We want to build a spraying quadcopter for contract sprayers and bigger farms, who now lose days to wet ground that a tractor can't cross. It should lift a full 50 L tank (count on 50 kg) and put out up to 40 L/min in all. The pilot must be able to change the drop size in flight and see how much liquid is left. With a full tank it has to hover for 4.8 minutes. Our field chargers are built for 14-cell, 52.5 V packs, so keep to that. A pack may weigh 10 kg at most, and it gets swapped all day in gloves, without tools.

It travels in a pickup bed, so folded it must fit in 1.25 x 1.0 m and stand no higher than 1.05 m. One person folds it by hand. Two people lift it, so keep it under 50 kg with battery and an empty tank. The filler needs at least 150 mm of clear opening. It works in rain and spray mist, 0 to 40 °C, gets hosed down, and flies low near trees and poles, so it must sense obstacles all round. It must refuse to start if anything that folds isn't locked.

We're planning 20,000 a year. It's a mid-priced work machine: cost matters, but downtime in the season matters more. We make drone components and assemble on our own lines, with our own tooling. Around us we have the usual suppliers: moulders of every kind, foundries from sand to pressure casting, forges, extruders, sheet metal and welding shops, composite layup, CNC machining, rubber, and electronics assembly.

---

## What 50 kg of liquid asks of each rotor

I budget 45 kg for the machine with its battery. Take-off is then 95 kg, or 932 N: 233 N a rotor in hover. For gusts and climbing I want about 1.7 times that, so each rotor must reach 400 N. That is the load case for blades, arms and hinges.

## Choices that set the layout

| Question | Chosen | Alternative | Why it loses |
|---|---|---|---|
| Rotor size | 1575 mm, 11.5 kW in hover | 1000 mm | Power goes with 1/diameter: 18.1 kW. Even a 10 kg pack (about 1.27 kWh, 88 % used) lasts 3.7 min |
| Tank position | Midway between the rotor rows, battery and nose ahead | Tank 300 mm aft | Balance moves 50 × 300 / 95 = 158 mm; the rear motors need 15.5 N m with a full tank |
| Folded arms | Front pair above rear pair | All on one level | Tube beside controller adds 2 × 56 mm to a width of 0.9 m: the whole metre is gone |
| Drop making | Spinning discs | Pressure nozzles | Drop size would change with flow |

Larger rotors would need longer arms: the rear tips already pass each other with only about 35 mm between them.

The frame is a flat rectangle, 660 mm between the centres of its crossbeams, that climbs 18° toward the nose. With the shape of the corners added, this puts the front fold pins 240 mm above the rear ones, so the folded arms lie over each other beside the frame.

## Motor and blades

Hover takes about 13 N m at 1790 rpm. A 155 × 16 mm outer-rotor motor, rated at 14 N m, drives the hub directly, so there is no gearbox to seal. At 55 rpm/V it gives 0.174 N m/A: 75 A in hover, from a controller rated at 80 A. At 2400 rpm the rotor needs 13 × (2400/1790)² = 23.4 N m against a peak of 24, and 2400/55 = 43.6 V of the 52.5, from which winding loss and the sag of a nearly empty pack have yet to be taken. The 400 N load a 6003 bearing like some 600 N: it lasts (6000/600)³ million turns, or 6,900 h.

Each two-blade rotor teeters 5° each way, so a gust on one blade hardly bends the shaft. The blades fold on 10 mm shoulder bolts. At full speed a blade pulls about 0.122 kg m × (251 rad/s)² = 7.7 kN. Its eye has (44 − 14.2) × 16 = 477 mm², which gives 16 MPa on average; the peak beside the hole, three to four times that, must still be set against damp nylon's fatigue strength.

## A hinge with a hose through it

At full thrust the arm brings 400 N × 0.802 m = 321 N m to the fold pin, less about 30 N m for its own weight. The bushes are 71 mm apart, so each takes 4.1 kN. One long pin would be simplest, but hose and leads must cross this axis. I use two short pins and leave the middle open.

The 50 × 2 mm carbon tube has a section modulus of 3,480 mm³. At the mouth of its socket it sees 400 × 707 / 3,480 = 81 MPa. The 22 mm lead hole, 348 mm from the motor, leaves about 2,200 mm³: 63 MPa, which its notch about doubles. That governs, and needs checking against the laminate. An aluminium tube of this size would weigh about 0.65 kg instead of 0.375.

A sprung lever drops a roller behind a lug on the fork. The lug's face is an arc about the lever's pin, so arm load has no lever to open it. An eccentric takes up play, and a thumb catch blocks the lever. A proximity switch looks at each roller; the motors start only when all four report.

## From tank to drops

Two magnet-driven centrifugal pumps, 20 L/min each, need no shaft seal in the chemical. A 28 mm impeller at 14,000 rpm has a tip speed of 20.5 m/s. I expect about 2 bar, of which the hose takes about 1.

The discs hang under the rear motors, in the downwash. Throwing 0.333 kg/s off vanes of 38 mm radius at 8700 rpm takes 0.333 × (911 × 0.038)² = 399 W, all that the 400 W motor has. At 14,000 rpm the same power handles only about 7.7 L/min.

The tank stands on three load cells, which weigh what is left. A level gauge backs them up.

## Power, leads and the battery swap

The 22 Ah pack drops onto four posts and two guide pins. Two sprung hooks snap over its lid, so there is nothing to remember to close. Each hook's pin lies under the tip of its nose, so a rising pack pulls the hook shut. Thumb tabs free it.

Two copper busbars feed a 10 mm² pair to each arm, inside beams and tubes. A loose coil in the tube gives slack for folding. The controllers sit on the arms, in the rotor wash, with short phase leads. The main radar stands on the nose, higher than the filler cap.

## Materials and processes at 20,000 a year

| Pieces | Material | Process | What it asks of the shape |
|---|---|---|---|
| Frame beams | 6061 | Extruded, sawn, drilled | One section along the length |
| Corners, forks, motor mounts, bases, bells, controller cases | A380 | Die-cast, drilled; tube, bearing, stator and magnet seats machined | Draft, cored pockets, stock on those seats |
| Knuckles | 7075 | Extruded, milled | Outline in one plane |
| Arm tubes | Carbon | Bought | Bonded ends; a bolt through one, a bolt in a notch at the other |
| Blades | PA6-GF30 | Moulded in two shots | Spar inside a skin, to avoid one thick shot |
| Clamp plates | 6061 | Forged, milled | 3° draft |
| Landing hoops | 6061 tube, 28 × 2 | Bent | One bend radius, 56 mm |
| Saddles, clips, stalks, battery latches | PA6-GF30 | Injection-moulded | Split planes, even walls |
| Tank | HDPE | Blow-moulded | Rounded edges, nominal 3 mm wall |
| Nose shells | ASA | Injection-moulded | Seam with a foam strip |
| Board carrier, busbars | 5052, copper | Stamped | Flat, one fold in the carrier |

Rotational moulding would also make the tank, but at some 25 minutes a shot 20,000 tanks need over 8,000 mould-hours.

## Building and servicing it

Beams and corners are bonded and screwed first, then the landing gear goes on. Arms are built aside with controller and motor, then pinned to the frame. Boards, nose and tank follow, then atomizers and rotors; the battery comes last. In the field, a rotor lifts off once its teeter pin is out, and its blades are changed off the machine, as their bolts have no room to drop out above the motor. An atomizer comes off with two bolts, its plug and its hose, and the strainer unscrews from below.

## Check against the brief

The blade locks and their sensors, called for below, hold up the release.

| Target | Verdict |
|---|---|
| 50 L, 50 kg | To be tested: 13 of 14 N m in hover, but only at 95 kg and in good balance; volume to be confirmed by filling |
| 40 L/min | To be tested; hose loss is an estimate |
| Drop size in flight | To be tested: set by disc speed; finest drops only at reduced flow |
| 4.8 min with full tank | To be tested: at the likely 49 kg, 11.5 × (99/95)^1.5 = 12.2 kW takes 0.98 kWh. A 20 Ah pack would give only 88 % of 1.05, or 0.92; the 22 Ah pack gives 88 % of 1.155, or 1.02, which also covers the 0.99 needed at the 50 kg limit. That leaves little for pumps and discs, and a timed hover must confirm it |
| 52.5 V, pack under 10 kg | Voltage met: 14 cells. Mass to be weighed: about 9.1 kg, with 7.8 allowed for the cells, which their supplier must confirm |
| Swap in gloves, no tools | No tools: met. Gloves to be tested: 33 mm under the handle, but the thumb tabs stand only 6 mm above its feet |
| Folded 1.25 × 1.0 × 1.05 m | Met: about 1.13 × 0.9 × 0.934 m |
| Folding by hand | Arms: met, levers and catches, no tools; on pins leaning 10° an arm's 30 N m ask some 7 N at the motor. Blades: to be tested once they have locks, which must open by hand too |
| Under 50 kg | To be weighed: 45 kg budget, but a piece-by-piece estimate is nearer 49, and the blade locks come on top; what they weigh beyond 1 kg must come out of other pieces |
| 150 mm filler | Met: 184 − 6 = 178 mm |
| Liquid left | Load cells; accuracy to be tested |
| Obstacles all round | To be tested |
| No start unlocked | Arms: sensors fitted, logic to be tested. Blades: missed, they have neither lock nor sensor and are straightened by their spin. Each needs a lock that holds it straight, and a sensor for it that is read before any motor starts; how to read it on a turning hub has to be worked out, and the locks add weight |
| Rain, wash-down, 0 to 40 °C | To be tested |
| Cost, downtime | Not costed; repair times and wear to be tested |

Weak spots:

- **Motor torque.** The margin in hover is 7 %. With a full tank the balance must stay within about 60 mm of the middle, or one pair runs above its rating. At the 50 kg limit the margin shrinks to 2 %, and the 60 mm to under 20, with 79 A in controllers rated at 80. The balance has yet to be worked out; outside these limits, weight must move or the motors grow.
- **One motor out.** Four rotors cannot hold the machine level after a motor fails. The flight board must therefore stop the other three at once, and keep every flight inside a set boundary, over ground clear of people, with a margin for the fall worked out from height and speed; strips beside roads and houses may stay unsprayed, to which the buyer hasn't agreed yet.
- **Full thrust.** It draws about 500 A, the continuous limit of the battery socket. Discs and pumps add some 20 A. The socket bears 700 A for a minute, so the flight board must end full thrust within one.
- **Fatigue and flutter.** The die-cast fork and the nylon blades need endurance runs before release.

design.py (build123d, millimetres) builds the pieces and their assembly, and ends with product, the parts list, where each made piece names the folder of its shop programs. Its other words: bodies: what moves as one, the first standing still; joins: how the copies of a body hold; joints: a tree, each at 0 in the pose drawn; stops: copies that meet at the end of a range; springs: their two ends; cables: drawn only; order: each copy with the way it comes from, and how far; show: about six seconds of the product at work; bends: pressed aside as the other moves; yearly: how many are made in a year; spec: the ratings, loads, sizes and flows of such a product; drives: what moves each axis; tools: tool points with their payload; balances: it walks, flies, swims or balances. Part 1 of 6:

FILE: design.py
"""Agricultural spraying quadcopter with folding arms: 2415 mm diagonal, 50 L tank. The nose points to +y."""

import math
from functools import cache

from build123d import *


ADD, CUT, KEEP, ASIDE = Mode.ADD, Mode.SUBTRACT, Mode.INTERSECT, Mode.PRIVATE
DRAFT, WALL, LEAD_IN = 1, 2.5, 0.8
TAP_DRILL = {3: 2.5, 4: 3.3, 5: 4.2, 6: 5, 8: 6.8}
CLEARANCE = {3: 3.4, 4: 4.5, 5: 5.5, 6: 6.6, 8: 8.4}
PITCH = {3: 0.5, 4: 0.7, 5: 0.8, 6: 1, 8: 1.25}

# Frame: a flat rectangle that climbs toward the nose; its origin is the middle of the rear crossbeam
FRAME_SLOPE, FRAME_ORIGIN, FRAME_LENGTH = 18, (0, -212, 365), 660
BEAM_H, BEAM_FLANGE, BEAM_WEB = 60, 5, 2.5
CROSSBEAM_W, CROSSBEAM_L = 40, 352
SIDE_BEAM_W, SIDE_BEAM_X, SIDE_BEAM_GAP = 30, 217, 42
TRUNK_X, HOSE_V, LEAD_WAY, HOSE_WAY_D = 108, 300, 12, 32  # where leads and hoses enter the beams
CRUSH_SLEEVE = (7, 5.2, SIDE_BEAM_W - BEAM_WEB)  # inside the side beam, round each through bolt
SLEEVE_WALL, SLEEVE_X, SLEEVE_REACH, CORNER_X = 5, 137, 92, 198
CORNER_OUTLINE = {"rear": [(-25, 35), (-39, -52), (-24, -68, 1), (-13, -58, 1), (40, -58), (40, 35)], "front": [(-40, -35), (-40, 35), (0, 72), (54, 57), (42, -35)]}
CORNER_POCKETS = {"rear": [[(-25, -35, 6), (-25, -18), (-30, -18), (-34.5, -50), (-24.5, -62), (-16.5, -54.5), (36, -54.5), (36, -35), (-5, -35), (-8, -35.8), (-14, -35.8), (-17, -35)]],
                  "front": [[(-36, 35), (-10, 57.5), (-10, 35)], [(-6, 35), (-6, 60.9), (1, 67), (21.4, 61.5), (21.4, 35)], [(25, 60.5), (49, 54), (38, -31), (25, -31)]]}  # the two ribs between them carry the arm's moment past the cable way
CORNER_FLOOR, SEAT_WALL, SEAT_THREADS = {"rear": -58, "front": -35}, 7.2, {"rear": (11.6, 16, 11.6, 11.6), "front": (11, 11, 11, 11)}
CORNER_RELIEF = {"rear": [(37, 20), (33, 20), (24, -4), (11, -34), (37, -34)], "front": [(-37, -24), (-33, -24), (-24, -6), (-12, 33), (-37, 33)]}

# Landing gear: each hoop lies in a plane that splays outward and toes out toward the nose
LEG_D, LEG_WALL, LEG_BEND_R, SHOE_T, SHOE_WRAP, SHOE_ARC = 28, 2, 56, 2, 58, 38
HOOP_ORIGIN, HOOP_SPLAY, HOOP_TOE = (274, 0, 0), 9, 3.3
LEG_RAKE, LEG_LENGTH, FOOT_Y = {"front": 13, "rear": 29}, {"front": 458, "rear": 228}, {"front": 496, "rear": -262}
SKID_RISE, SKID_RAMP = 72, 35
CRADLE_L, CRADLE_BOLTS = 66, (16, 48)
BRACE_DOWN, BRACE_L = 213, 470

# Arms, right-hand side: fold pin, heading, rise, roll, the motor's lean against the tube, fold angle
ARM = {"rear": dict(pin=(265, -233, 355), heading=-45, rise=7, roll=7.4, lean=4, fold=129), "front": dict(pin=(274, 429, 595), heading=27.5, rise=-2.9, roll=0, lean=0, fold=-113)}
ARM_L, TUBE_D, TUBE_WALL, TUBE_OFFSET, BOND_GAP = 802, 50, 2, 10, 0.2
TUBE_START, TUBE_OVER, FORK_BACK = 48, 46, 44
SOCKET_D, SOCKET_END = 59, 95
GUSSET_Y, GUSSET_T, GUSSET_END, CHEEK_FILLET = (-16, 0, 16), 5, 90, 4  # ribs and fillets lead the arm's moment from the socket into the cheeks
FORK_H, FORK_GAP, FORK_SIDE, FORK_HALF = 80, 61, -41, 19.5
FOLD_PIN_D, BUSH_D, BUSH_L, PIN_SHANK, PIN_HEAD, PIN_GROOVE = 14, 16, 10, 12, (18, 4), (11.5, 1.1)  # two short pins leave the axis free for the hose and the leads; DIN 471 groove
SEAT_X, FOOT_T, FOOT_H, FOOT_EDGE, STOP_X = -44, 10, 76, 12, -14
LUG_R, LUG_IN, LUG_OUT, LUG_HALF, EAR_IN, EAR_OUT = 15, 20.5, 30, 10, 6.2, 13.5
CABLE_WAY, CABLE_WAY_Y, FORK_WAY = 25, -12.5, 42
KNUCKLE_BOLTS = [(y, z) for y in (3, -28) for z in (14, -14)]
LATCH_PIVOT, LATCH_BOLT, LATCH_PIN_D, ROLLER_D, ROLLER_L = (-28, -50), (8, -50), 5, 11, 24.4
ECCENTRIC_D, ECCENTRIC_L, ECCENTRIC_THROW, TOMMY_D = 8, 27.8, 0.5, 1.5  # turned on its bolt, it takes the play out of the latch
LATCH_ROLLER = (LATCH_BOLT[0], LATCH_BOLT[1] - ECCENTRIC_THROW)
LEVER_H, LEVER_TIP, LEVER_EDGE, LEVER_BACK, LATCH_OPEN = 38, 88, -43.5, -62, 59
TRIGGER_PIVOT, TRIGGER_HALF, TRIGGER_OPEN, TRIGGER_SPRING_X = (54, -55.3), 9, 25, 13  # the safety catch: a thumb presses its button before the lever can be lifted
LOCK_SENSOR = (4, 12)  # looks at the roller
COTTER, COTTER_HALF = (60, 16.5), 20.5
COLLAR_X, COLLAR_L, COLLAR_D, CLIP_W = 257, 48, 57, 25

# Speed controller and its saddle, measured from the motor's axis along the tube
ESC_X, ESC_Z, ESC_L, ESC_W, ESC_H = -246, 50, 148, 62, 19
ESC_EARS = [(x, y) for x in (52, -64) for y in (37, -37)]
ESC_BOARD, ESC_BOARD_Z, ESC_BOARD_HOLES = (138, 52), 6.5, [(x, y) for x in (64, -64) for y in (21, -21)]
ESC_FETS, ESC_ROWS, PHASE_X, THERMAL_PAD = (32.5, 48), (16, 0, -16), 62, (28, 44)
ESC_CANS = [(x, y) for x in (-60.5, -47.5, -34.5, -21.5) for y in (16.8, 5.6, -5.6, -16.8) if x > -60 or abs(y) < 10]  # capacitors, under the case's hump
PEDESTAL_Z, PHASE_Z = ESC_BOARD_Z + 1.6 + 0.4, 3.3  # a pedestal in the case comes down onto the board's back, over the transistors; the phase leads lie flat under the board
SADDLE_FROM, SADDLE_TO, SADDLE_D, SADDLE_SLOTS = -372, -112, 56, 9
SADDLE_SCREWS, ELBOW_X, LEAD_HOLE_X, ATOMIZER_LEAD_X = [(-286, -34), (-241, -34)], -138, -348, -104
PHASE_PLUG_X, SUPPLY_PLUG_X, SUPPLY_Z, ATOMIZER_PLUG_X, ATOMIZER_PLUG_Z = -156, -288, 31, -74, -37

# Motor, measured up from the tube's axis
MOUNT_L, MOUNT_W, MOUNT_TOP, MOUNT_RING_D, MOUNT_LUG = 104, 86, 31, 43, [(-22, -39), (22, -39)]
MOTOR_SCREWS = [(x, y) for x in (24, -24) for y in (36.5, -36.5)]
STATOR_D, STATOR_H, STATOR_BORE, STATOR_Z = 155, 16, 100, 48
MOTOR_D, RING_Z, BELL_Z, BELL_TOP, SPIGOT_D = 166, 46, 72, 89, 161
BEARING_BORE, BEARING_D, BEARING_W, BEARING_Z, HUB_TOP = 17, 35, 10, (39, 61), 74  # 6003 with C3 clearance
COVER_D, COVER_VANES, COVER_SCREW_R = 190, 20, 76

# Rotor head and blades
ROTOR_D, PIVOT_X, BLADE_Z, ROOT_T, ROOT_R, WASHER_T, CONING = 1575, 56, 115, 16, 22, 1, 60
TEETER_Z, TEETER_RANGE, BLADE_FOLD, CLAMP_T, CLAMP_WAIST, SLEEVE_D = 132, 5, (116, 117), 7, 28.8, 14
BLADE_SPRING, SPRING_SEAT, BLADE_PLAY = (28, 14.2, 0.8), (28.5, 0.8), 0.3  # a disc spring, 1.8 high when free, in the upper clamp gives each blade 1 N m of friction
YOKE_BASE, YOKE_OUT, YOKE_SCREWS = 5, 22.5, [(x, y) for x in (11, -11) for y in (27.5, -27.5)]
BLADE_BOLT, BOLT_SEAT = (10, 30), 5  # the shoulder fits reamed holes in both clamps, and carries the blade's pull in double shear
PILOT_D, PILOT_TOP, BUFFER_X, BUFFER_SEAT_D = 14, 93, 14, 10  # the shaft's end centres the yoke
# radius, leading edge, trailing edge, thickness, pitch; a rotor lifts 233 N at 1790 rpm and 13 N m, and 400 N at full speed
BLADE_ROWS = [(62, 19, -19, 14, 0), (80, 21, -21, 14, 0), (100, 24, -23, 13, 4), (122, 27, -28, 12, 11), (146, 29, -37, 11.5, 19), (172, 30, -44, 11, 23), (205, 30, -46, 11, 22.5),
              (250, 30, -46, 11, 19), (320, 29, -46, 10.5, 14.5), (410, 28, -45, 9.6, 10.5), (500, 27, -43, 8.4, 8), (590, 25, -40, 7, 6.5), (670, 22, -37, 5.5, 5.5),
              (730, 19, -35, 4.2, 5), (765, 15, -33, 3.4, 4.5), (ROTOR_D / 2, 8, -31, 2.8, 4.5)]
CAMBER, EDGE_LAND = 0.02, 0.8  # a thick nose and a thin tail put the centre of mass at 36 % of the chord: the tip twists 1 degree at full speed, and doesn't flutter

# Atomizer, measured from the motor's axis on the tube's axis: height, inner edge, outer edge, width
STALK_ROWS = [(-48, -8, 26, 33), (-58, -12, 30, 41), (-76, -13, 31, 43), (-100, -18, 48, 48), (-144, -15, 76, 54), (-160, 12, 76, 55), (-177, 18.5, 75.5, 56)]
STALK_SCREWS, HEAD_X, HEAD_Z, VALVE_AT, VALVE_LEAN = [(-4, -102), (3, -145), (58, -137)], 47, -177, (-28, -137), 20
STALK_CHEEK, STALK_PANEL = 9.5, [(12, -86), (60, -76), (95, -140), (51, -143)]
HEAD_D, SKIRT_D, DISC_D, RING_H, HEAD_SCREW_R = 58, 90, 78, 15, 14
ATOMIZER_D, ATOMIZER_L = 42, 30  # its face sheds its heat through ring and head into the liquid

# Tank
TANK_WALL, TANK_X, TANK_REAR, TANK_FRONT, TANK_TOP, TANK_KEEL, TANK_SEAT = 3, 236, -258, 212, 674, 112, 56
NECK_Y, NECK_D, NECK_TOP, CAP_D, CAP_TOP = -146, 184, 710, 220, 716
BAYONET_Z, BAYONET_W, BAYONET_RIB, BAYONET_TURN = 700, 56, 2.8, 52.5  # four ribs on the neck in place of a thread
GAUGE_AT, METER_AT = (0, 49, 644), (0, 160, 385)
CELL_V, CELL_REACH, CELL_H = 400, 61, 26  # load cells
SEAT_PLATE, SEAT_T, SEAT_TURNS = (110, 30, 6), 3, (-61, 61, 90)  # each spreads its cell's load along the tank's wall
SEAT_GASKET_T, SEAT_GAP = 1, 0.8  # a gasket under the whole plate seals the rivet nut's hole against the tank, and takes the side loads
WEDGE_TOP, WEDGE_H, WEDGE_SIZE = (0, -224, 402.6), 10, (26, 36)  # levels the rear load cell
PUMP_AXIS, PUMP_STANDOFF, PUMP_BRACKET_X, PUMP_PAD, BRACKET_PAD_T = (0, 186, 106), 48, 80, 36, 5.4
PUMP_D, PUMP_JOINT, PUMP_END, PUMP_TIP, PUMP_SCREW_R, PUMP_BRACKET_W = 48, 58, 124, 140, 28, 14
IMPELLER_D, CAN_D, SPINDLE_D, SPINDLE_Z = 28, 27, 5, 44  # its tips run at 20 m/s, for 2 bar at 20 L/min
VOLUTE_R, THROAT_D, OUTLET_Y = (14.6, 17.4), 7, 13.5  # from the cutwater round to the throat, which opens into a tangential diffuser

# Nose and battery
NOSE_SEAM, NOSE_REAR, NOSE_TOP, NOSE_BELLY, TUB_DROP, TUB_PAD, TUB_SCREW_X = 640, 363, 702, 498, 10, 3, 122
TUB_RIM, RIM_SEAL_H = NOSE_SEAM - 1.5, 2  # a foam strip on the tub's rim seals the seam, and takes up its tolerance
RADAR_Y, RADAR_FOOT, RADAR_SEAM, HEIGHT, RADOME_D, SPINE_WAY = 526, 727, 911, 934, 122, 68
POST_AT, POST_TOP, ANTENNA_AT = (197, 413), 724, (134, 465)
CARRIER_Z, CARRIER_T, STANDOFF = 611, 3, 10
DECK_SCREWS = [(140, 470), (-140, 470), (36, 596.5), (-36, 596.5)]
BOARDS = {"power": dict(y=496, size=(140, 72), side=1), "flight": dict(y=553, size=(72, 60), side=-1), "spray": dict(y=490, size=(120, 54), side=-1)}
PLUG_Y, PLUG_POSTS, PLUG_PINS = 394, [(x, y) for x in (14, -14) for y in (9, -9)], 32
BATTERY_Y, BATTERY_L, BATTERY_W, BATTERY_FLOOR, BATTERY_SEAM, BATTERY_TOP = 294, 378, 132, 432, 655, 690

# Leads and hoses: diameters, their lanes through beams and hinges, and the plugs on each board
PACK_LEAD_D, POWER_D, PHASE_D, LEAD_D, SENSOR_D, CAMERA_LEAD_D = 9.5, 6.5, 6, 4, 3, 2
HOSE_D, FITTING_BORE, STUB_D = 15, 10, 12  # spiral-reinforced hose 12 x 15, which bends to a radius of 25 without kinking: 20 L/min loses 1 bar on its way to a disc
SLACK_R, SLACK_PITCH, SLACK_TURNS = 10, 132, 2  # the bundle lies in a loose coil in the tube, which takes up 12 mm as the arm folds
LANES = {"hose": (0, -4.9), "plus": (3.4, 6.5), "minus": (-3.4, 6.5), "signal": (-9.5, 0), "atomizer": (-8.6, 5)}
SOCKETS = {"controller": {"plus": (-7, -10), "minus": (-7, -1), "signal": (-7, 7.5), "lock": (-7, 15)},
           "power": {"plus": (8, -28), "minus": (-8, -28), "flight": (52, -18), "spray": (-52, -18), "radio": (0, 29), "radar": (30, 29)},
           "flight": {"right rear": (-22, -23), "left rear": (22, -23), "right front": (-28, -12), "left front": (28, -12), "power": (-26, 10), "spray": (0, -12), "rear radar": (27, 2), "down radar": (27, 13), "battery": (-14, -12)},
           "spray": {"power": (54, 0), "flight": (0, 21), "right pump": (-40, -20), "left pump": (40, -20), "right atomizer": (-39, 21), "left atomizer": (39, 21), "right cell": (-52, 8), "left cell": (-22, 21),
                     "rear cell": (-52, -6), "gauge": (22, -21), "meter": (-22, -21), "lamp": (-8, -21), "fans": (8, -21)}}


# ---------------------------------------------------------------- features

def sin(a):
    return math.sin(math.radians(a))


def cos(a):
    return math.cos(math.radians(a))


def tan(a):
    return math.tan(math.radians(a))


def outline(points, r=0):
    """A flat face through points (x, y) or (x, y, corner radius), facing +z."""
    if sum(a[0] * b[1] - a[1] * b[0] for a, b in zip(points, points[1:] + points[:1])) < 0:
        points = points[::-1]
    spots, corners = [Vector(p[0], p[1]) for p in points], []
    for k, p in enumerate(spots):
        radius = points[k][2] if len(points[k]) > 2 else r
        a, b = (spots[k - 1] - p).normalized(), (spots[(k + 1) % len(spots)] - p).normalized()
        half = a.get_angle(b) / 2
        corners.append([p + a * (radius / tan(half)), p + (a + b).normalized() * (radius / sin(half) - radius), p + b * (radius / tan(half))] if radius else [p])
    edges = []
    for here, there in zip(corners, corners[1:] + corners[:1]):
        edges += [Edge.make_three_point_arc(*here)] if len(here) > 1 else []
        edges += [Edge.make_line(here[-1], there[0])] if (here[-1] - there[0]).length > 1e-6 else []
    return Face(Wire(edges))


def rect(x0, x1, y0, y1, r=0):
    return outline([(x0, y0), (x1, y0), (x1, y1), (x0, y1)], r)


def plate(length, width, r=0, at=(0, 0)):
    return rect(at[0] - length / 2, at[0] + length / 2, at[1] - width / 2, at[1] + width / 2, r)


def disc(d, at=(0, 0)):
    return Face(Wire.make_circle(d / 2, Plane(origin=at)))


def polar(r, count, start=0):
    return [(r * cos(start + 360 * k / count), r * sin(start + 360 * k / count)) for k in range(count)]


def hexagon(flats):
    return outline(polar(flats / 2 / cos(30), 6))


def both_sides(half):
    """An outline that is symmetric about x = 0, from its right half."""
    return half + [(-p[0], *p[1:]) for p in half[::-1] if p[0]]


def pad(face, z0, z1, draft=DRAFT, on=Plane.XY, mode=ADD):
    """Extrudes a sketch from z0, where it has its true size, to z1; it narrows by the draft."""
    sketch = on.location * Pos(0, 0, z0) * face
    return extrude(sketch if z1 > z0 else -sketch, abs(z1 - z0), taper=draft, mode=mode)


def pad_both(face, half, draft=DRAFT, on=Plane.XY, mode=ADD):
    """A pad that is drafted both ways from its sketch plane."""
    return pad(face, 0, half, draft, on, mode), pad(face, 0, -half, draft, on, mode)


def turned(points, at=Location(), mode=ADD):
    """Revolves a profile of (radius, height) about the z axis of a place."""
    return revolve(at * Plane.XZ.location * outline(points), Axis(at), mode=mode)


def pegs(spots, d, z0, z1, draft=0, on=Plane.XY, mode=ADD):
    """Round bosses or holes of diameter d at z0."""
    peg = turned([(0, z0), (d / 2, z0), (d / 2 - abs(z1 - z0) * tan(draft), z1), (0, z1)], mode=ASIDE)
    add([on.location * Pos(*spot) * peg for spot in spots], mode=mode)


def through(a, b, c, inside):
    """The plane through three points, facing away from a point inside."""
    normal = (Vector(b) - Vector(a)).cross(Vector(c) - Vector(a))
    return Plane(origin=a, z_dir=normal if normal.dot(Vector(a) - Vector(inside)) > 0 else -normal)


def facing(point, normal):
    return Plane(origin=point, z_dir=normal)


def mirrored(planes):
    """The planes and their images across x = 0."""
    return planes + [facing((-p.origin.X, p.origin.Y, p.origin.Z), (-p.z_dir.X, p.z_dir.Y, p.z_dir.Z)) for p in planes if abs(p.z_dir.X) > 1e-6]


def trimmed(solid, planes, inset=0):
    """What lies behind all the planes, each moved in by inset."""
    for plane in planes:
        solid = solid.split(plane.offset(-inset), keep=Keep.BOTTOM)
    return solid


def faceted(planes, inset=0):
    return trimmed(Solid.make_box(2000, 2000, 2000, Plane(origin=(-1000, -1000, -600))), planes, inset)


def seat(point, up):
    """The place of a screw: its head bears at the point and looks up."""
    return Plane(origin=point, z_dir=up).location


def seats(spots, z, up=1, on=Plane.XY):
    return [on.location * Pos(*spot, z) * Rot(0 if up > 0 else 180, 0, 0) for spot in spots]


def behind(places, depth):
    """The places of the nuts that lie so far down from the screws' heads."""
    return [place * Pos(0, 0, -depth) * Rot(180, 0, 0) for place in places]


def seen_from(base, places):
    return [base.inverse() * place for place in places]


def holes(places, d, depth, start=0, **finish):
    """Drilled holes under the places; finish: countersink, ream, or tap with tap_depth."""
    return [dict(at=(place * Pos(0, 0, -start)).position, along=-Plane(place).z_dir, d=d, depth=depth, **finish) for place in places]


def tapped(places, size, depth, start=0):
    return holes(places, TAP_DRILL[size], depth + 3 * PITCH[size], start, tap=size, tap_depth=depth)


def other_hand(drilled):
    return [{**h, "at": Vector(-h["at"].X, h["at"].Y, h["at"].Z), "along": Vector(-h["along"].X, h["along"].Y, h["along"].Z)} for h in drilled]


def drill(drilled):
    tools = []
    for h in drilled:
        r, wide, depth = h["d"] / 2, h.get("tap", h.get("ream", 0)) / 2, h["depth"]
        full = h.get("tap_depth", depth - 0.5)
        sink, bore = h.get("countersink", 0) / 2, wide or r
        mouth = ([(sink, -1), (sink, 0), (bore, sink - bore)] if sink else [(bore, -1)]) + [(wide, full), (r, full)] * bool(wide)
        tools.append(turned([(0, -1), *mouth, (r, depth), (0, depth + r * tan(31))], seat(h["at"], h["along"]), ASIDE))
    add(tools, mode=CUT)


def drilled_part(blank, drilled):
    with BuildPart() as piece:
        add(blank)
        drill(drilled)
    return piece.part


def left_hand(right, plane=Plane.YZ):
    with BuildPart() as piece:
        add(mirror(right, plane, mode=ASIDE))
    return piece.part


ALONG_X = Plane.YZ  # sketch (y, z), extrude along +x
ALONG_Y = Plane.XZ  # sketch (x, z), extrude along -y
ORIGIN = [(0, 0)]
FLIP = Rot(180, 0, 0)
SIDES, ENDS = (1, -1), ("rear", "front")
FRAME = Pos(*FRAME_ORIGIN) * Rot(FRAME_SLOPE, 0, 0)
BEAM_V = {"rear": 0, "front": FRAME_LENGTH}
INWARD = {"rear": 1, "front": -1}
PUMPS = Pos(*PUMP_AXIS) * Rot(45, 0, 0)  # its z axis looks at the tank


def on_side(side, place):
    """A right-hand place, or its image on the left; the image keeps x and z of its own and turns y round."""
    plane = Plane(place)
    image = [Vector(side * v.X, v.Y, v.Z) for v in (plane.origin, plane.x_dir, plane.z_dir)]
    return Plane(origin=image[0], x_dir=image[1], z_dir=image[2]).location


# ---------------------------------------------------------------- places of the arms and legs

def hinge_place(end, side):
    """Origin on the fold pin, x along the open arm, z up the pin."""
    a = ARM[end]
    return on_side(side, Pos(*a["pin"]) * Rot(0, 0, a["heading"]) * Rot(0, -a["rise"], 0) * Rot(a["roll"], 0, 0))


def fold_sense(end, side):
    return side * INWARD[end]


def fork_place(end, side):
    """The hinge's pieces are symmetric, and are turned over for the arms that fold clockwise."""
    return hinge_place(end, side) * (Location() if fold_sense(end, side) > 0 else FLIP)


def tip_place(end, side):
    """Origin where the motor's axis meets the tube's."""
    return hinge_place(end, side) * Pos(ARM_L, -TUBE_OFFSET * fold_sense(end, side), 0)


def motor_place(end, side):
    return tip_place(end, side) * Rot(0, ARM[end]["lean"], 0)


def stowed_collar(end):
    """Where the right arm's collar lies when the arm is folded."""
    return (hinge_place(end, 1) * Rot(0, 0, ARM[end]["fold"]) * Pos(COLLAR_X, -TUBE_OFFSET * INWARD[end], 0)).position


HOOP = Pos(*HOOP_ORIGIN) * Rot(0, 0, 90 - HOOP_TOE) * Rot(-HOOP_SPLAY, 0, 0)  # x forward, z up the hoop, y inward
FOOT_Z = SHOE_T + LEG_D / 2 + LEG_BEND_R


def leg_on_hoop(end):
    """Origin at the leg's upper end, z down the leg, x outward."""
    way, rake = -INWARD[end], LEG_RAKE[end]
    up = Vector(-way * sin(rake), 0, cos(rake))
    return Plane(origin=Vector(FOOT_Y[end] + way * LEG_BEND_R * cos(rake), 0, FOOT_Z + LEG_BEND_R * sin(rake)) + up * LEG_LENGTH[end], x_dir=(0, -1, 0), z_dir=-up).location


def leg_place(end):
    return HOOP * leg_on_hoop(end)


def corner_place(end):
    return FRAME * Pos(0, BEAM_V[end], 0)


LEG_BOLTS = [seat((LEG_D / 2 + 4, 0, z), (1, 0, 0)) for z in CRADLE_BOLTS]
BRACE_END = (leg_place("front") * Pos(0, 0, BRACE_DOWN)).position
BRACE = Pos(0, BRACE_END.Y, BRACE_END.Z)
TEE = Plane(origin=BRACE_END, x_dir=(1, 0, 0), z_dir=Vector(1, 0, 0).cross(Plane(leg_place("front")).z_dir)).location
TEE_SPLAY = 90 - Plane(leg_place("front")).z_dir.get_angle(Vector(1, 0, 0))
TEE_SCREWS, TEE_SLIT, TEE_FLANGE, LAMP_SCREWS = [(-27, -23.5), (-20, 23.5)], 0.8, 3.2, [(42, 0), (-42, 0)]


# ---------------------------------------------------------------- frame

def sleeve_screw(x, v, up):
    """A screw in the top or bottom of a corner's sleeve."""
    return seats([(x, v)], up * (BEAM_H / 2 + SLEEVE_WALL - (abs(x - CORNER_X) - 5) * tan(DRAFT)), up)[0]


def cross_screws(end):
    upright = [sleeve_screw(x, v, up) for x, v, up in ((147, 9, 1), (147, -9, 1), (166, 0, 1), (147, 0, -1), (166, 0, -1))]
    facing_aft = [seat((x, -CROSSBEAM_W / 2 - SLEEVE_WALL + (CORNER_X - x - 5) * tan(DRAFT), w), (0, -1, 0)) for x, w in ((168, 17), (147, -19))]
    return upright + facing_aft * (end == "rear")


def side_screws(end):
    return [sleeve_screw(SIDE_BEAM_X + x, INWARD[end] * v, up) for x, v, up in ((6, 80, 1), (-6, 80, 1), (0, 55, 1), (0, 55, -1), (0, 80, -1))]


def knuckle_bolts():
    return [seat((SEAT_X + FOOT_T, y, z), (1, 0, 0)) for y, z in KNUCKLE_BOLTS]


def clip_bolts(end):
    """Through the clip's foot and the side beam."""
    y = stowed_collar(end).Y
    z = FRAME_ORIGIN[2] + (y - FRAME_ORIGIN[1]) * tan(FRAME_SLOPE)
    return [seat((SIDE_BEAM_X + SIDE_BEAM_W / 2 + 12, y, z + up), (1, 0, 0)) for up in (16, -16)]


GUIDE_Y = 282
GUIDE_BOLTS = [seat((SIDE_BEAM_X - SIDE_BEAM_W / 2 - 3, GUIDE_Y + y, 525 + z), (-1, 0, 0)) for y, z in ((12, 18), (-12, -18))]
CRUSH_SEATS = [bolt * Pos(0, 0, -12) for end in ENDS for bolt in clip_bolts(end)] + [bolt * Pos(0, 0, -3) for bolt in GUIDE_BOLTS]
CELL_PLACES = [FRAME * Pos(SIDE_BEAM_X, CELL_V, BEAM_H / 2) * Rot(0, 0, 180), FRAME * Pos(-SIDE_BEAM_X, CELL_V, BEAM_H / 2), Pos(*WEDGE_TOP) * Rot(-DRAFT, 0, 90)]
CELL_SCREWS, CELL_STUD = seats([(0, 10), (0, -10)], 15), seats([(CELL_REACH, 0)], 6, -1)
REAR_RADAR = FRAME * Pos(0, -CROSSBEAM_W / 2, 12) * Rot(90, 0, 0)
RADAR_LEAD_WAY, CELL_LEAD_WAY = seat((-112, -CROSSBEAM_W / 2, 12), (0, -1, 0)), seat((60, 0, BEAM_H / 2), (0, 0, 1))
TRUNK_WAYS, HOSE_WAY = seats([(TRUNK_X, 0), (-TRUNK_X, 0)], BEAM_H / 2), seat((-SIDE_BEAM_W / 2, HOSE_V - FRAME_LENGTH / 2, -5), (-1, 0, 0))
REAR_RADAR_SCREWS = seats([(39, 0), (-39, 0)], 3)
CARRIER_SCREWS = seats([(x, FRAME_LENGTH) for x in (-60, -20, 20, 60)], BEAM_H / 2 + CARRIER_T, on=Plane(FRAME))
TUB_SCREWS = seats([(s * TUB_SCREW_X, FRAME_LENGTH + v) for s in SIDES for v in (9, -9)], -BEAM_H / 2 - TUB_PAD, -1, Plane(FRAME))


def beam_section(width, aft_web=BEAM_WEB):
    """The rear crossbeam's aft web is as thick as the flanges, for the screws in it"""
    return plate(width, BEAM_H, 2.5), rect(aft_web - width / 2, width / 2 - BEAM_WEB, BEAM_FLANGE - BEAM_H / 2, BEAM_H / 2 - BEAM_FLANGE, 2)


def beam(width, length, on, aft_web=BEAM_WEB):
    outer, inner = beam_section(width, aft_web)
    with BuildPart() as bar:
        pad(outer, -length / 2, length / 2, 0, on)
        pad(inner, -length / 2, length / 2, 0, on, CUT)
    return bar.part


def beam_threads(screws, grip):
    return tapped(screws, 5, BEAM_FLANGE + 3, grip)


def crossbeam_holes(end):
    here, ends = corner_place(end), beam_threads(cross_screws(end), 4)
    if end == "rear":
        lead_ways = holes([RADAR_LEAD_WAY, CELL_LEAD_WAY], LEAD_WAY, 8)
        fittings = beam_threads(seen_from(here, [CELL_PLACES[2] * s for s in CELL_SCREWS]), 14 + WEDGE_H) + beam_threads(seen_from(here, [REAR_RADAR * s for s in REAR_RADAR_SCREWS]), 3)
        return ends + other_hand(ends) + lead_ways + fittings
    lead_ways = holes(TRUNK_WAYS, CABLE_WAY, 8)
    return ends + other_hand(ends) + lead_ways + beam_threads(seen_from(here, CARRIER_SCREWS), CARRIER_T) + beam_threads(seen_from(here, TUB_SCREWS), TUB_PAD)


def make_rear_crossbeam():
    return drilled_part(beam(CROSSBEAM_W, CROSSBEAM_L, ALONG_X, BEAM_FLANGE), crossbeam_holes("rear"))


def make_front_crossbeam():
    return drilled_part(beam(CROSSBEAM_W, CROSSBEAM_L, ALONG_X), crossbeam_holes("front"))


def wedge_section():
    """Under the cell's foot, down to the crossbeam."""
    half, slope = WEDGE_SIZE[0] / 2, FRAME_SLOPE + DRAFT
    deep = ((FRAME.inverse() * CELL_PLACES[2]).position.Z - BEAM_H / 2) / cos(slope)
    return outline([(half, 0), (-half, 0), (-half, -deep - half * tan(slope)), (half, half * tan(slope) - deep)], 1)


def wedge_holes():
    return holes(CELL_SCREWS, CLEARANCE[5], WEDGE_H + 3, 15)


def make_cell_wedge():
    with BuildPart() as wedge:
        pad(wedge_section(), -WEDGE_SIZE[1] / 2, WEDGE_SIZE[1] / 2, 0, ALONG_Y)
        drill(wedge_holes())
    return wedge.part


SIDE_BEAM_L = FRAME_LENGTH - 2 * SIDE_BEAM_GAP


def side_beam_place(side):
    return FRAME * Pos(side * SIDE_BEAM_X, FRAME_LENGTH / 2, 0)


def side_beam_holes():
    here = side_beam_place(1)
    ends = beam_threads(seen_from(here, [corner_place(end) * s for end in ENDS for s in side_screws(end)]), 4)
    across = holes(seen_from(here, CRUSH_SEATS), CRUSH_SLEEVE[0] + 0.1, 5) + holes(seen_from(here, behind(CRUSH_SEATS, SIDE_BEAM_W)), CLEARANCE[5], 5)
    return ends + across + holes([HOSE_WAY], HOSE_WAY_D, 5) + beam_threads(seen_from(here, [CELL_PLACES[0] * s for s in CELL_SCREWS]), 15)


@cache
def make_right_side_beam():
    return drilled_part(beam(SIDE_BEAM_W, SIDE_BEAM_L, ALONG_Y), side_beam_holes())


def make_left_side_beam():
    return left_hand(make_right_side_beam())


def corner_seat(end):
    """The face that carries the knuckle."""
    return Plane(corner_place(end).inverse() * hinge_place(end, 1) * Pos(SEAT_X, 0, 0) * Rot(0, 90, 0))


def corner_side_core(end):
    """The side beam's socket and the cable way behind it."""
    way, on = -INWARD[end], ALONG_Y
    with BuildPart() as core:
        pad(plate(SIDE_BEAM_W + 2.4, BEAM_H + 2.4, 3.4, (SIDE_BEAM_X, 0)), way * SLEEVE_REACH, way * SIDE_BEAM_GAP, DRAFT, on)
        add(trimmed(pad(plate(SIDE_BEAM_W - 2, BEAM_H - 2, 3, (SIDE_BEAM_X, 0)), way * SIDE_BEAM_GAP, way * 14, DRAFT, on, ASIDE), [corner_seat(end)], 6.5))
    return core.part


def cradle(end, half, depth, drop, past):
    """A trough round the leg's top that opens inward: its outside, or the room in it."""
    leg, outward = Plane(corner_place(end).inverse() * leg_place(end)), Vector(1, 0, 0)
    across, top = leg.z_dir.cross(outward).normalized(), CORNER_FLOOR[end] - drop
    sides = [facing(leg.origin + across * (s * half), across * s + outward * tan(1.5)) for s in SIDES]
    bevels = [facing(leg.origin + (leg.x_dir + across * s).normalized() * (depth * 1.2 - 2.7), leg.x_dir + across * s) for s in SIDES]
    return faceted([*sides, *bevels, facing(leg.origin + leg.x_dir * depth, leg.x_dir), leg.offset(CRADLE_L + past), facing((CORNER_X - past, 0, 0), -outward), facing((CORNER_X, 0, top), (tan(1.5), 0, 1))])


def cradle_room(end):
    return trimmed(cradle(end, LEG_D / 2 + 0.3, LEG_D / 2, 1, 5), [facing((CORNER_X, 21, 0), (tan(1.5), 1, 0))] * (end == "rear"))


def corner_panel():
    """A sunk oval with a slit, in the aft face of a rear corner."""
    face, at = CROSSBEAM_W / 2 + SLEEVE_WALL, (179, -6)
    with BuildPart() as panel:
        pad(plate(14, 32, 6.9, at), face + 2, face - 1, 5, ALONG_Y)
        pad(plate(2.4, 20, 1, at), face - 1, face - 2, 5, ALONG_Y)
    return panel.part


@cache
def corner_casting(end):
    """Right-hand corner: two beam sockets, which leave a bond line of 0.3 or more, the knuckle's seat and the leg's cradle."""
    way, high, face = INWARD[end], BEAM_H + 2 * SLEEVE_WALL, corner_seat(end)
    hinge_top, cheek = Plane(corner_place(end).inverse() * hinge_place(end, 1) * Pos(0, 0, FORK_H / 2)), facing((240, way * 40, 0), (1, way * 0.4, 0))
    with BuildPart() as corner:
        add(trimmed(pad(outline(CORNER_OUTLINE[end], 6), CORNER_X, CORNER_X + 54, on=ALONG_X, mode=ASIDE), [face, cheek] + [hinge_top] * (end == "front")))
        sleeve = pad(rect(way * 30, way * SLEEVE_REACH, -high / 2, high / 2, 3), CORNER_X, SIDE_BEAM_X + SIDE_BEAM_W / 2 + 4.5, on=ALONG_X, mode=ASIDE)
        add(trimmed(sleeve, [face, *[facing((236.5, 0, s * (high / 2 - 3)), (1, 0, s)) for s in SIDES]]))
        add(trimmed(pad(plate(CROSSBEAM_W + 2 * SLEEVE_WALL, high, 6), CORNER_X, SLEEVE_X, on=ALONG_X, mode=ASIDE), [face]))
        add(cradle(end, LEG_D / 2 + 4, LEG_D / 2 + 4, -3, 0))
        add(cradle_room(end), mode=CUT)
        pad(plate(CROSSBEAM_W + 2, BEAM_H + 2, 3.2), SLEEVE_X, CROSSBEAM_L / 2, on=ALONG_X, mode=CUT)
        add(trimmed(pad(plate(CROSSBEAM_W - 1.6, BEAM_H - 0.6, 2.6), CROSSBEAM_L / 2, 232.5, 0.6, ALONG_X, ASIDE), [face], SEAT_WALL), mode=CUT)
        for pocket in CORNER_POCKETS[end]:
            add(trimmed(pad(outline(pocket, 1.6), CORNER_X, 247, 0.6, ALONG_X, ASIDE), [face, cheek.offset(3.5)] + [hinge_top.offset(3.5)] * (end == "front"), SEAT_WALL), mode=CUT)
        pad(outline(CORNER_RELIEF[end], 1.5), 252, 235.5, 2, ALONG_X, CUT)
        add([corner_side_core(end)] + [corner_panel()] * (end == "rear"), mode=CUT)
    return corner.part


def corner_holes(end):
    here = corner_place(end)
    bolts = seen_from(here, [fork_place(end, 1) * s for s in knuckle_bolts()])
    cable_way = seen_from(here, [fork_place(end, 1) * seat((SEAT_X, CABLE_WAY_Y, 0), (1, 0, 0))])
    threads = [hole for bolt, depth in zip(bolts, SEAT_THREADS[end]) for hole in tapped([bolt], 6, depth, FOOT_T)]
    return (holes(cross_screws(end) + side_screws(end), CLEARANCE[5], 7) + holes(cable_way, CABLE_WAY, 17) + threads
            + holes(seen_from(here, [leg_place(end) * s for s in LEG_BOLTS]), CLEARANCE[5], 8))


@cache
def make_right_rear_corner():
    return drilled_part(corner_casting("rear"), corner_holes("rear"))


@cache
def make_right_front_corner():
    return drilled_part(corner_casting("front"), corner_holes("front"))


def make_left_rear_corner():
    return left_hand(make_right_rear_corner())


def make_left_front_corner():
    return left_hand(make_right_front_corner())


# Stowage clips: outline and pockets about the folded tube's axis
CLIP_FOOT = {end: SIDE_BEAM_X + SIDE_BEAM_W / 2 - stowed_collar(end).X for end in ENDS}
CLIP_BACK = {"front": [(20, 39, 4), (-36, 39, 12), (-54, 4, 10), (CLIP_FOOT["front"], -72, 6), (CLIP_FOOT["front"], -138, 2), (CLIP_FOOT["front"] + 12, -138, 2), (CLIP_FOOT["front"] + 12, -80, 6), (-16, -46, 20), (20, -39, 4)],
             "rear": [(20, 41, 4), (-30, 46, 20), (CLIP_FOOT["rear"] + 12, 55, 3), (CLIP_FOOT["rear"] + 12, 107, 2), (CLIP_FOOT["rear"], 107, 2), (CLIP_FOOT["rear"], 40, 6), (-58, -10, 10), (-40, -42, 8), (-4, -42, 4), (20, -39, 4)]}
CLIP_POCKETS = {"front": [[(-33, 35.5), (-17, 35.5), (-17, 28), (-27, 19), (-31, 11), (-49, 6.5)], [(-51, 3.5), (-32, 7.5), (-32.5, -5), (-30, -13.5), (-57, -22)], [(-57.5, -25), (-29, -16.5), (-23.5, -24), (-68.7, -68.5)],
                          [(-21.5, -26), (-13, -30.5), (-12, -42), (-19, -44.5), (-63, -78), (-63.5, -81), (-69, -81), (-69, -72)], [(-14, 30), (0, 32.5), (17, 32), (17, 36), (-14, 36)], [(-10, -31.5), (0, -32.7), (17, -33.2), (17, -36.4), (-9.3, -41.6)]],
                "rear": [[(-23, 23.5), (-8, 31.8), (17, 35.6), (17, 38.3), (-30, 43.2), (-54, 52)], [(-64.3, 50), (-64.3, 41), (-61, 24), (-29, 16), (-25, 21.5), (-55, 50)], [(-60.5, 21), (-55.5, -7), (-32.5, -5), (-32.5, 5), (-30, 13.5)],
                         [(-54.5, -9.7), (-38, -39), (-29, -39), (-29, -15), (-32, -7.7)], [(-26.3, -29.4), (-15, -29.4), (-26.3, -19.5)], [(-15, -39), (-4, -39), (17, -36.3), (17, -30.3), (0, -32.6), (-15, -31.8)]]}
FOOT_CELLS = [(1.3, 11), (13.7, 18.3), (21, 25.7)]  # either side of the middle between the bolts
CLIP_MOUTH, CLIP_TILT = COLLAR_D / 2 + 1, {"rear": 9, "front": -2}
ANTENNA_X, ANTENNA_NUT_Z = -22, -39
CLIP_ANTENNA = seats([(ANTENNA_X, 0)], ANTENNA_NUT_Z - 3, -1)


def clip_bumper(end):
    return Rot(0, -CLIP_TILT[end], 0) * Pos(9, 0, CLIP_MOUTH) * FLIP

@cache
def clip_moulding(end):
    mouth, back, tilt, middle = CLIP_MOUTH, -CLIP_MOUTH - 0.4, CLIP_TILT[end], sum(bolt.position.Z for bolt in clip_bolts(end)) / 2 - stowed_collar(end).Z
    slot = [(20 - mouth * tan(tilt), -mouth, 2), (back, -mouth, mouth - 0.1), (back, mouth, mouth - 0.1), (20 + mouth * tan(tilt), mouth, 2)]
    with BuildPart() as clip:
        pad_both(outline(CLIP_BACK[end] + [(x * cos(tilt) - z * sin(tilt), x * sin(tilt) + z * cos(tilt), r) for x, z, r in slot]), CLIP_W / 2, 0.6, ALONG_Y)
        cells = [rect(CLIP_FOOT[end] + 2.8, CLIP_FOOT[end] + 9.2, middle + s * near, middle + s * far, 0.8) for near, far in FOOT_CELLS for s in SIDES]
        for pocket in [outline(corners, 0.8) for corners in CLIP_POCKETS[end]] + cells:
            for s in SIDES:
                pad(pocket, s * CLIP_W / 2, s * 1.5, on=ALONG_Y, mode=CUT)
        if end == "rear":
            pad_both(plate(8.2, 7, 0, (ANTENNA_X, ANTENNA_NUT_Z + 3.5)), CLIP_W / 2, -0.5, ALONG_Y, CUT)
    return clip.part


def clip_holes(end):
    return holes(seen_from(Pos(stowed_collar(end)), clip_bolts(end)), CLEARANCE[5], 14) + holes(CLIP_ANTENNA, CLEARANCE[5], 4) * (end == "rear")


def make_upper_clip():
    return drilled_part(clip_moulding("front"), clip_holes("front"))


def make_lower_clip():
    return drilled_part(clip_moulding("rear"), clip_holes("rear"))


RADAR_FACE = Pos(0, 0, 28) * Rot(-FRAME_SLOPE, 0, 0)
SMALL_RADAR_SCREWS = [(16, 0), (-16, 0)]


def radar_bracket_moulding():
    with BuildPart() as bracket:
        pad(plate(92, 18, 8), 0, 3)
        add(trimmed(pad(plate(58, 36, 6), 0, 40, mode=ASIDE), [Plane(RADAR_FACE)]))
        add(trimmed(pad(plate(53, 31, 3.5), 0, 40, mode=ASIDE), [Plane(RADAR_FACE)], WALL), mode=CUT)
        pegs([(39, 0), (-39, 0)], CLEARANCE[5], 0, 3, mode=CUT)
    return bracket.part


def radar_bracket_holes():
    return holes(seats(SMALL_RADAR_SCREWS, 0, on=Plane(RADAR_FACE)), CLEARANCE[4], 4)


def make_radar_bracket():
    return drilled_part(radar_bracket_moulding(), radar_bracket_holes())


# ---------------------------------------------------------------- landing gear

SKID_RAMP_L = (SKID_RISE - 2 * LEG_BEND_R * (1 - cos(SKID_RAMP))) / sin(SKID_RAMP)
SKID_L = FOOT_Y["front"] - FOOT_Y["rear"] - 4 * LEG_BEND_R * sin(SKID_RAMP) - 2 * SKID_RAMP_L * cos(SKID_RAMP)
HOOP_STRAIGHTS = [LEG_LENGTH["front"], SKID_RAMP_L, SKID_L, SKID_RAMP_L, LEG_LENGTH["rear"]]
HOOP_BENDS = [90 + LEG_RAKE["front"] + SKID_RAMP, -SKID_RAMP, -SKID_RAMP, 90 + LEG_RAKE["rear"] + SKID_RAMP]


def hoop_holes():
    return holes([leg_on_hoop(end) * s for end in ENDS for s in LEG_BOLTS], CLEARANCE[5], LEG_D + 2, 4)


def make_landing_hoop():
    start = Plane(leg_on_hoop("front"))
    point, heading, edges = start.origin, start.z_dir, []
    for straight, bend in zip(HOOP_STRAIGHTS, HOOP_BENDS + [0]):
        edges.append(Edge.make_line(point, point := point + heading * straight))
        if bend:
            chord = heading.rotate(Axis.Y, bend / 2) * (2 * LEG_BEND_R * sin(abs(bend) / 2))
            edges.append(Edge.make_tangent_arc(point, heading, point := point + chord))
            heading = heading.rotate(Axis.Y, bend)
    with BuildPart() as hoop:
        sweep(start.location * Face(Wire.make_circle(LEG_D / 2), [Wire.make_circle(LEG_D / 2 - LEG_WALL)]), Wire(edges))
        drill(hoop_holes())
    return hoop.part


def make_leg_clamp():
    """A saddle between the leg and its nuts; z points inward from the leg's axis."""
    middle = sum(CRADLE_BOLTS) / 2
    with BuildPart() as clamp:
        pad(plate(52, 21, 4), LEG_D / 2 + 3, 9)
        pegs(ORIGIN, LEG_D, -30, 30, on=ALONG_X, mode=CUT)
        pegs([(z - middle, 0) for z in CRADLE_BOLTS], CLEARANCE[5], 9, 18, mode=CUT)
    return clamp.part


def make_foot_shoe():
    section = (disc(LEG_D + 2 * SHOE_T) - disc(LEG_D + 0.1)) & outline([(0, 0), (-LEG_D * tan(SHOE_WRAP), -LEG_D), (LEG_D * tan(SHOE_WRAP), -LEG_D)])
    with BuildPart() as shoe:
        revolve(Rot(0, -SHOE_ARC / 2, 0) * Pos(0, 0, -LEG_BEND_R) * ALONG_X.location * section, Axis.Y, SHOE_ARC)
    return shoe.part


def brace_holes():
    return holes(seats(LAMP_SCREWS, LEG_D / 2), CLEARANCE[4], LEG_D + 2)


def make_brace():
    with BuildPart() as brace:
        pegs(ORIGIN, LEG_D, -BRACE_L / 2, BRACE_L / 2, on=ALONG_X)
        pegs(ORIGIN, LEG_D - 2 * LEG_WALL, -BRACE_L / 2, BRACE_L / 2, on=ALONG_X, mode=CUT)
        drill(brace_holes())
    return brace.part


def tee_moulding(threaded):
    """The halves stand a slit apart, so that the screws draw them onto leg and brace."""
    leg = Plane(Rot(0, 0, -TEE_SPLAY) * Rot(90, 0, 0))
    with BuildPart() as tee:
        pegs(ORIGIN, LEG_D + 5.6, -36, 36, on=leg)
        pegs(ORIGIN, LEG_D + 5.6, -58, 0, on=ALONG_X)
        pad(outline([(-56, -15), (-20, -35), (-8, -33), (2, 33), (-12, 35), (-56, 15)], 3), 0, TEE_FLANGE)
        if threaded:
            pegs(TEE_SCREWS, 8.6, 2, 13.5, DRAFT)
        pegs(ORIGIN, LEG_D, -40, 40, on=leg, mode=CUT)
        pegs(ORIGIN, LEG_D, -60, 0, on=ALONG_X, mode=CUT)
        pegs(TEE_SCREWS, 3.3 if threaded else CLEARANCE[4], 0, 14, -0.6, mode=CUT)
        split(bisect_by=Plane.XY.offset(TEE_SLIT / 2))
    return tee.part


def make_tee_half_a():
    return tee_moulding(False)


def make_tee_half_b():
    return left_hand(tee_moulding(True), Plane.XY)


LAMP_FLOOR, LAMP_AT, DOWN_RADAR_AT = -32, (0, 12), (0, -28)


def make_lamp_bracket():
    with BuildPart() as bracket:
        pad(plate(136, 70, 10, (0, -9)), -8, LAMP_FLOOR, 10)
        pad(plate(131, 65, 7.5, (0, -9)), -8, LAMP_FLOOR + WALL, 10, mode=CUT)
        pegs(LAMP_SCREWS, 9.5, LAMP_FLOOR + 1, -10, DRAFT)
        pegs(ORIGIN, LEG_D, -70, 70, on=ALONG_X, mode=CUT)
        pegs(LAMP_SCREWS, 3.6, LAMP_FLOOR, -8, 0.6, mode=CUT)
        pegs([(x, at[1]) for at in (LAMP_AT, DOWN_RADAR_AT) for x, _ in SMALL_RADAR_SCREWS], CLEARANCE[4], LAMP_FLOOR, LAMP_FLOOR + WALL, mode=CUT)
    return bracket.part


# ---------------------------------------------------------------- fold hinge and latch (origin on the pin; the arm folds toward +y)

KNUCKLE_ROOT, STOP_WALL, KNUCKLE_FILLET, POCKET_R, EAR_EDGE = SEAT_X + FOOT_T, FORK_SIDE + 4.5, 1, 6, LATCH_PIVOT[1] - 7
KNUCKLE_SECTION = [(SEAT_X, FOOT_EDGE, 1), (SEAT_X, EAR_EDGE - 0.4, 1), (LATCH_PIVOT[0] + 6.5, EAR_EDGE, 6.5), (LATCH_PIVOT[0] + 6.5, FORK_SIDE, 1), (STOP_X, FORK_SIDE, 0.5), (STOP_X, -32, 3),
                   (LUG_R, -9, LUG_R), (LUG_R, LUG_R, LUG_R), (-18, LUG_R, 20), (KNUCKLE_ROOT, FOOT_EDGE - 2, 6)]


def knuckle_holes():
    foot = lambda spots: [seat((KNUCKLE_ROOT, y, z), (1, 0, 0)) for y, z in spots]
    return (holes(seats(ORIGIN, LUG_OUT), PIN_SHANK - 0.3, 2 * LUG_OUT + 3, ream=PIN_SHANK)
            + holes(seats([LATCH_PIVOT], EAR_OUT), LATCH_PIN_D - 0.2, 2 * EAR_OUT + 3, ream=LATCH_PIN_D - 0.03, countersink=LATCH_PIN_D + 1)
            + holes(foot(KNUCKLE_BOLTS), CLEARANCE[6], FOOT_T + 1) + holes(foot([(CABLE_WAY_Y, 0)]), CABLE_WAY, FOOT_T + 1, countersink=CABLE_WAY + 4))


def make_knuckle():
    """The fixed half: a foot, two lugs for the pins, the stop wall and two ears for the latch lever. At full thrust 4.1 kN pull on the lower lug."""
    with BuildPart() as knuckle:
        pad(outline(KNUCKLE_SECTION), -FOOT_H / 2, FOOT_H / 2, 0)
        pocket = pad(rect(STOP_WALL, 40, -LUG_IN, LUG_IN, POCKET_R), KNUCKLE_ROOT, 2 * LUG_R, 0, ALONG_X, ASIDE)
        add(pocket.solid().fillet(KNUCKLE_FILLET, pocket.edges().group_by(Axis.X)[0]), mode=CUT)
        for s in SIDES:
            pad(rect(KNUCKLE_ROOT, 2 * LUG_R, s * LUG_OUT, s * FOOT_H, KNUCKLE_FILLET), -40, 70, 0, ALONG_Y, CUT)
        for low, high in ((-FOOT_H, -EAR_OUT), (-EAR_IN, EAR_IN), (EAR_OUT, FOOT_H)):
            pad(rect(SEAT_X - 1, STOP_X, low, high), -FORK_SIDE, 70, 0, ALONG_Y, CUT)
        drill(knuckle_holes())
    return knuckle.part


PIN_FIT, PIN_JOURNAL, PIN_TIP, PIN_NECK = PIN_SHANK + 0.03, FOLD_PIN_D - 0.02, LUG_IN - 3.5, FORK_H / 2 + 1.1


def fold_pin_holes():
    """For a puller."""
    return tapped(seats(ORIGIN, PIN_NECK + PIN_HEAD[1]), 5, 7)


def make_fold_pin():
    """Pressed into its lug up to the shoulder; the fork's bush turns on it, under its head."""
    r, groove, top = PIN_FIT / 2, PIN_GROOVE[0] / 2, PIN_NECK + PIN_HEAD[1]
    with BuildPart() as pin:
        turned([(0, PIN_TIP), (r - LEAD_IN, PIN_TIP), (r, PIN_TIP + LEAD_IN), (r, LUG_IN - PIN_GROOVE[1]), (groove, LUG_IN - PIN_GROOVE[1]), (groove, LUG_IN), (r, LUG_IN), (r, LUG_OUT),
                (PIN_JOURNAL / 2 - 0.3, LUG_OUT), (PIN_JOURNAL / 2, LUG_OUT + 0.3), (PIN_JOURNAL / 2, PIN_NECK), (PIN_HEAD[0] / 2, PIN_NECK), (PIN_HEAD[0] / 2, top - 1), (PIN_HEAD[0] / 2 - 1, top), (0, top)])
        drill(fold_pin_holes())
    return pin.part


TRIGGER_BARB = [(-11, 16), (-10, 6), (0, 6), (2.5, 8), (2.5, 9.5), (-3.7, 9.5), (-4.5, 16)]  # about the catch's pin
LOCK_SENSOR_SEAT = seat((LATCH_ROLLER[0], LATCH_ROLLER[1] + ROLLER_D / 2, 0), (0, -1, 0))


def fork_pocket():
    with BuildPart() as pocket:
        pad(rect(FORK_SIDE + 5, 40, -FORK_GAP / 2 - 0.9, FORK_GAP / 2 + 0.9), -24, FORK_BACK, on=ALONG_X)
        fillet(pocket.faces().sort_by(Axis.X)[-1].edges().filter_by(Axis.Y), CHEEK_FILLET)
        fillet(pocket.faces().sort_by(Axis.Y)[0].edges().sort_by(Axis.X)[1:], 1)
    return pocket.part


def socket_core(mouth, bottom):
    """The tube's socket as cast, with stock for boring."""
    return turned([(0, mouth), (TUBE_D / 2 - 0.3, mouth), (TUBE_D / 2 - 0.3 - abs(mouth - bottom) * tan(0.6), bottom), (0, bottom)], ALONG_X.location, ASIDE)


def socket_bore(mouth, bottom):
    """The socket as milled, with a lead-in that keeps the adhesive on the tube."""
    r, inward = (TUBE_D + BOND_GAP) / 2, math.copysign(LEAD_IN, bottom - mouth)
    return turned([(0, mouth - 5 * inward), (r + 6 * LEAD_IN, mouth - 5 * inward), (r, mouth + inward), (r, bottom), (0, bottom)], ALONG_X.location, ASIDE)


@cache
def fork_casting():
    """The moving half: two ribbed cheeks, the stop wall, the latch lug, the barb for the safety catch and the tube's gusseted socket."""
    cheek, tube = FORK_H / 2 - 3, Pos(0, -TUBE_OFFSET, 0)
    plan = outline([(STOP_X, FORK_SIDE), (TUBE_START + 2, FORK_SIDE, 4), (TUBE_START + 2, FORK_HALF, 4), (-FORK_HALF, FORK_HALF, FORK_HALF - 0.1), (-FORK_HALF, -14, 8), (STOP_X, -24, 4)])
    reach, rest = LATCH_BOLT[0] - LATCH_PIVOT[0] - ROLLER_D / 2 - 0.02, LATCH_ROLLER[1] + ROLLER_D / 2
    catch = outline([(-9, FORK_SIDE + 2), (-7, -55, 2), (4, -55), (4, FORK_SIDE + 2)]) & disc(2 * reach, LATCH_PIVOT)  # an arc about the lever's pin: no load on the arm can open it
    with BuildPart() as fork:
        pad_both(plan, FORK_H / 2, 0.6)
        for s in SIDES:
            for panel in ([(16, -3), (46, -29), (46, 15), (16, 15)], [(12, -7), (44, -34), (44, -37.5), (-2, -37.5), (-2, -15)]):
                pad(outline(panel, 1.5), s * FORK_H / 2, s * cheek, 10, mode=CUT)
            pad(outline([(-FORK_HALF - 2, -13), (-13, -13), (-6, -15), (-6, FORK_SIDE - 2), (-FORK_HALF - 2, FORK_SIDE - 2)]), s * FORK_H / 2, s * cheek, 10, mode=CUT)
        turned([(0, TUBE_START), (SOCKET_D / 2, TUBE_START), (SOCKET_D / 2, SOCKET_END - 3), (SOCKET_D / 2 - 1.5, SOCKET_END), (0, SOCKET_END)], tube * ALONG_X.location)
        slope = pad(outline([(TUBE_START, 0), (GUSSET_END, 0), (GUSSET_END, 20), (TUBE_START + 2, cheek + 2), (TUBE_START, cheek + 2)]), -SOCKET_D, SOCKET_D, 0, ALONG_Y, ASIDE)
        for y in GUSSET_Y:
            gusset = pad(tube * rect(TUBE_START - 2, GUSSET_END + 2, y - GUSSET_T / 2, y + GUSSET_T / 2), 0, FORK_H / 2, mode=ASIDE) & slope
            add([gusset, gusset.mirror(Plane.XY)])
        pad_both(disc(13, COTTER), COTTER_HALF, 1.5)
        pad_both(catch, LUG_HALF, 0.6)
        pad_both(outline([(1, FORK_SIDE + 2), (1, rest), (13, rest, 1), (15, FORK_SIDE + 2)]), LUG_HALF, 0.6)
        pad_both(outline([(TRIGGER_PIVOT[0] + x, TRIGGER_PIVOT[1] + y) for x, y in TRIGGER_BARB], 0.4), 7, 0.6)
        add(fork_pocket(), mode=CUT)
        add(tube * socket_core(SOCKET_END, TUBE_START), mode=CUT)
        pegs([(-TUBE_OFFSET, 0)], FORK_WAY + 0.1, TUBE_START, FORK_BACK - 1, 0.6, ALONG_X, CUT)
        for s in SIDES:
            pegs([COTTER], 4.9, s * COTTER_HALF, s * 7, 2, mode=CUT)
            pegs([(-2.7, -45)], 5, s * (LUG_HALF + 1), s * 1, 2, mode=CUT)
    return fork.part


COTTER_SEAT = seats([COTTER], COTTER_HALF)


def fork_holes():
    return holes(seats(ORIGIN, FORK_H / 2), BUSH_D - 0.3, FORK_H + 3, ream=BUSH_D) + holes(COTTER_SEAT, 5.1, 2 * COTTER_HALF + 3) + holes([LOCK_SENSOR_SEAT], LOCK_SENSOR[0] + 0.1, 12)


def make_arm_fork():
    with BuildPart() as fork:
        add(fork_casting())
        add(Pos(0, -TUBE_OFFSET, 0) * socket_bore(SOCKET_END, TUBE_START), mode=CUT)
        drill(fork_holes())
    return fork.part


LEVER_HEEL, LEVER_RIM = LATCH_PIVOT[0] + 3, [(LEVER_TIP, LEVER_BACK + 6), (46, LEVER_EDGE - 4), (20, LEVER_EDGE), (-33, LEVER_EDGE), (-35, LEVER_EDGE - 2)]


def lever_room():
    with BuildPart() as room:
        pad(rect(-40, LEVER_TIP - 4, -LEVER_H / 2 + 5, LEVER_H / 2 - 5, 1), -LEVER_EDGE, -LEVER_BACK - 3, 0.6, ALONG_Y)
        pad(rect(TRIGGER_PIVOT[0] - 27, TRIGGER_PIVOT[0] - 7.3, -TRIGGER_HALF - 0.5, TRIGGER_HALF + 0.5, 1), -LEVER_BACK - 3, -LEVER_BACK + 1, 1.5, ALONG_Y)
        pegs([(TRIGGER_PIVOT[0] + TRIGGER_SPRING_X, 0)], 4.6, -LEVER_BACK - 3, -LEVER_BACK - 5, 10, ALONG_Y, CUT)
        pad(rect(-40, LEVER_HEEL, -LEVER_H / 2 + 5.5, LEVER_H / 2 - 5.5), -LEVER_BACK - 3, -LEVER_BACK + 1, 1.5, ALONG_Y)
    return room.part


def lever_casting():
    side = outline([(-34.7, -54, 3), (-28, LEVER_BACK, 3), (LEVER_TIP - 2, LEVER_BACK, 2), *LEVER_RIM])
    with BuildPart() as lever:
        pad(rect(-40, LEVER_TIP + 1, -LEVER_H / 2, LEVER_H / 2, 5), -LEVER_EDGE, -LEVER_BACK, on=ALONG_Y)
        pad(side, -LEVER_H, LEVER_H, 0, mode=KEEP)
        add(lever_room(), mode=CUT)
    return lever.part


def lever_holes():
    return (holes(seats([LATCH_PIVOT], LEVER_H / 2), LATCH_PIN_D - 0.1, LEVER_H + 3, ream=LATCH_PIN_D + 0.05) + holes(seats([LATCH_BOLT], LEVER_H / 2), 5.1, LEVER_H + 3)
            + holes(seats([TRIGGER_PIVOT], LEVER_H / 2), 3, LEVER_H + 3))


def make_latch_lever():
    return drilled_part(lever_casting(), lever_holes())


TRIGGER_WEB, TRIGGER_TAIL, TRIGGER_HUB = LEVER_BACK + 3 - TRIGGER_PIVOT[1], 8, LEVER_H / 2 - 5.4
TRIGGER_FOOT = (TRIGGER_WEB + 21 * sin(TRIGGER_OPEN)) / cos(TRIGGER_OPEN)
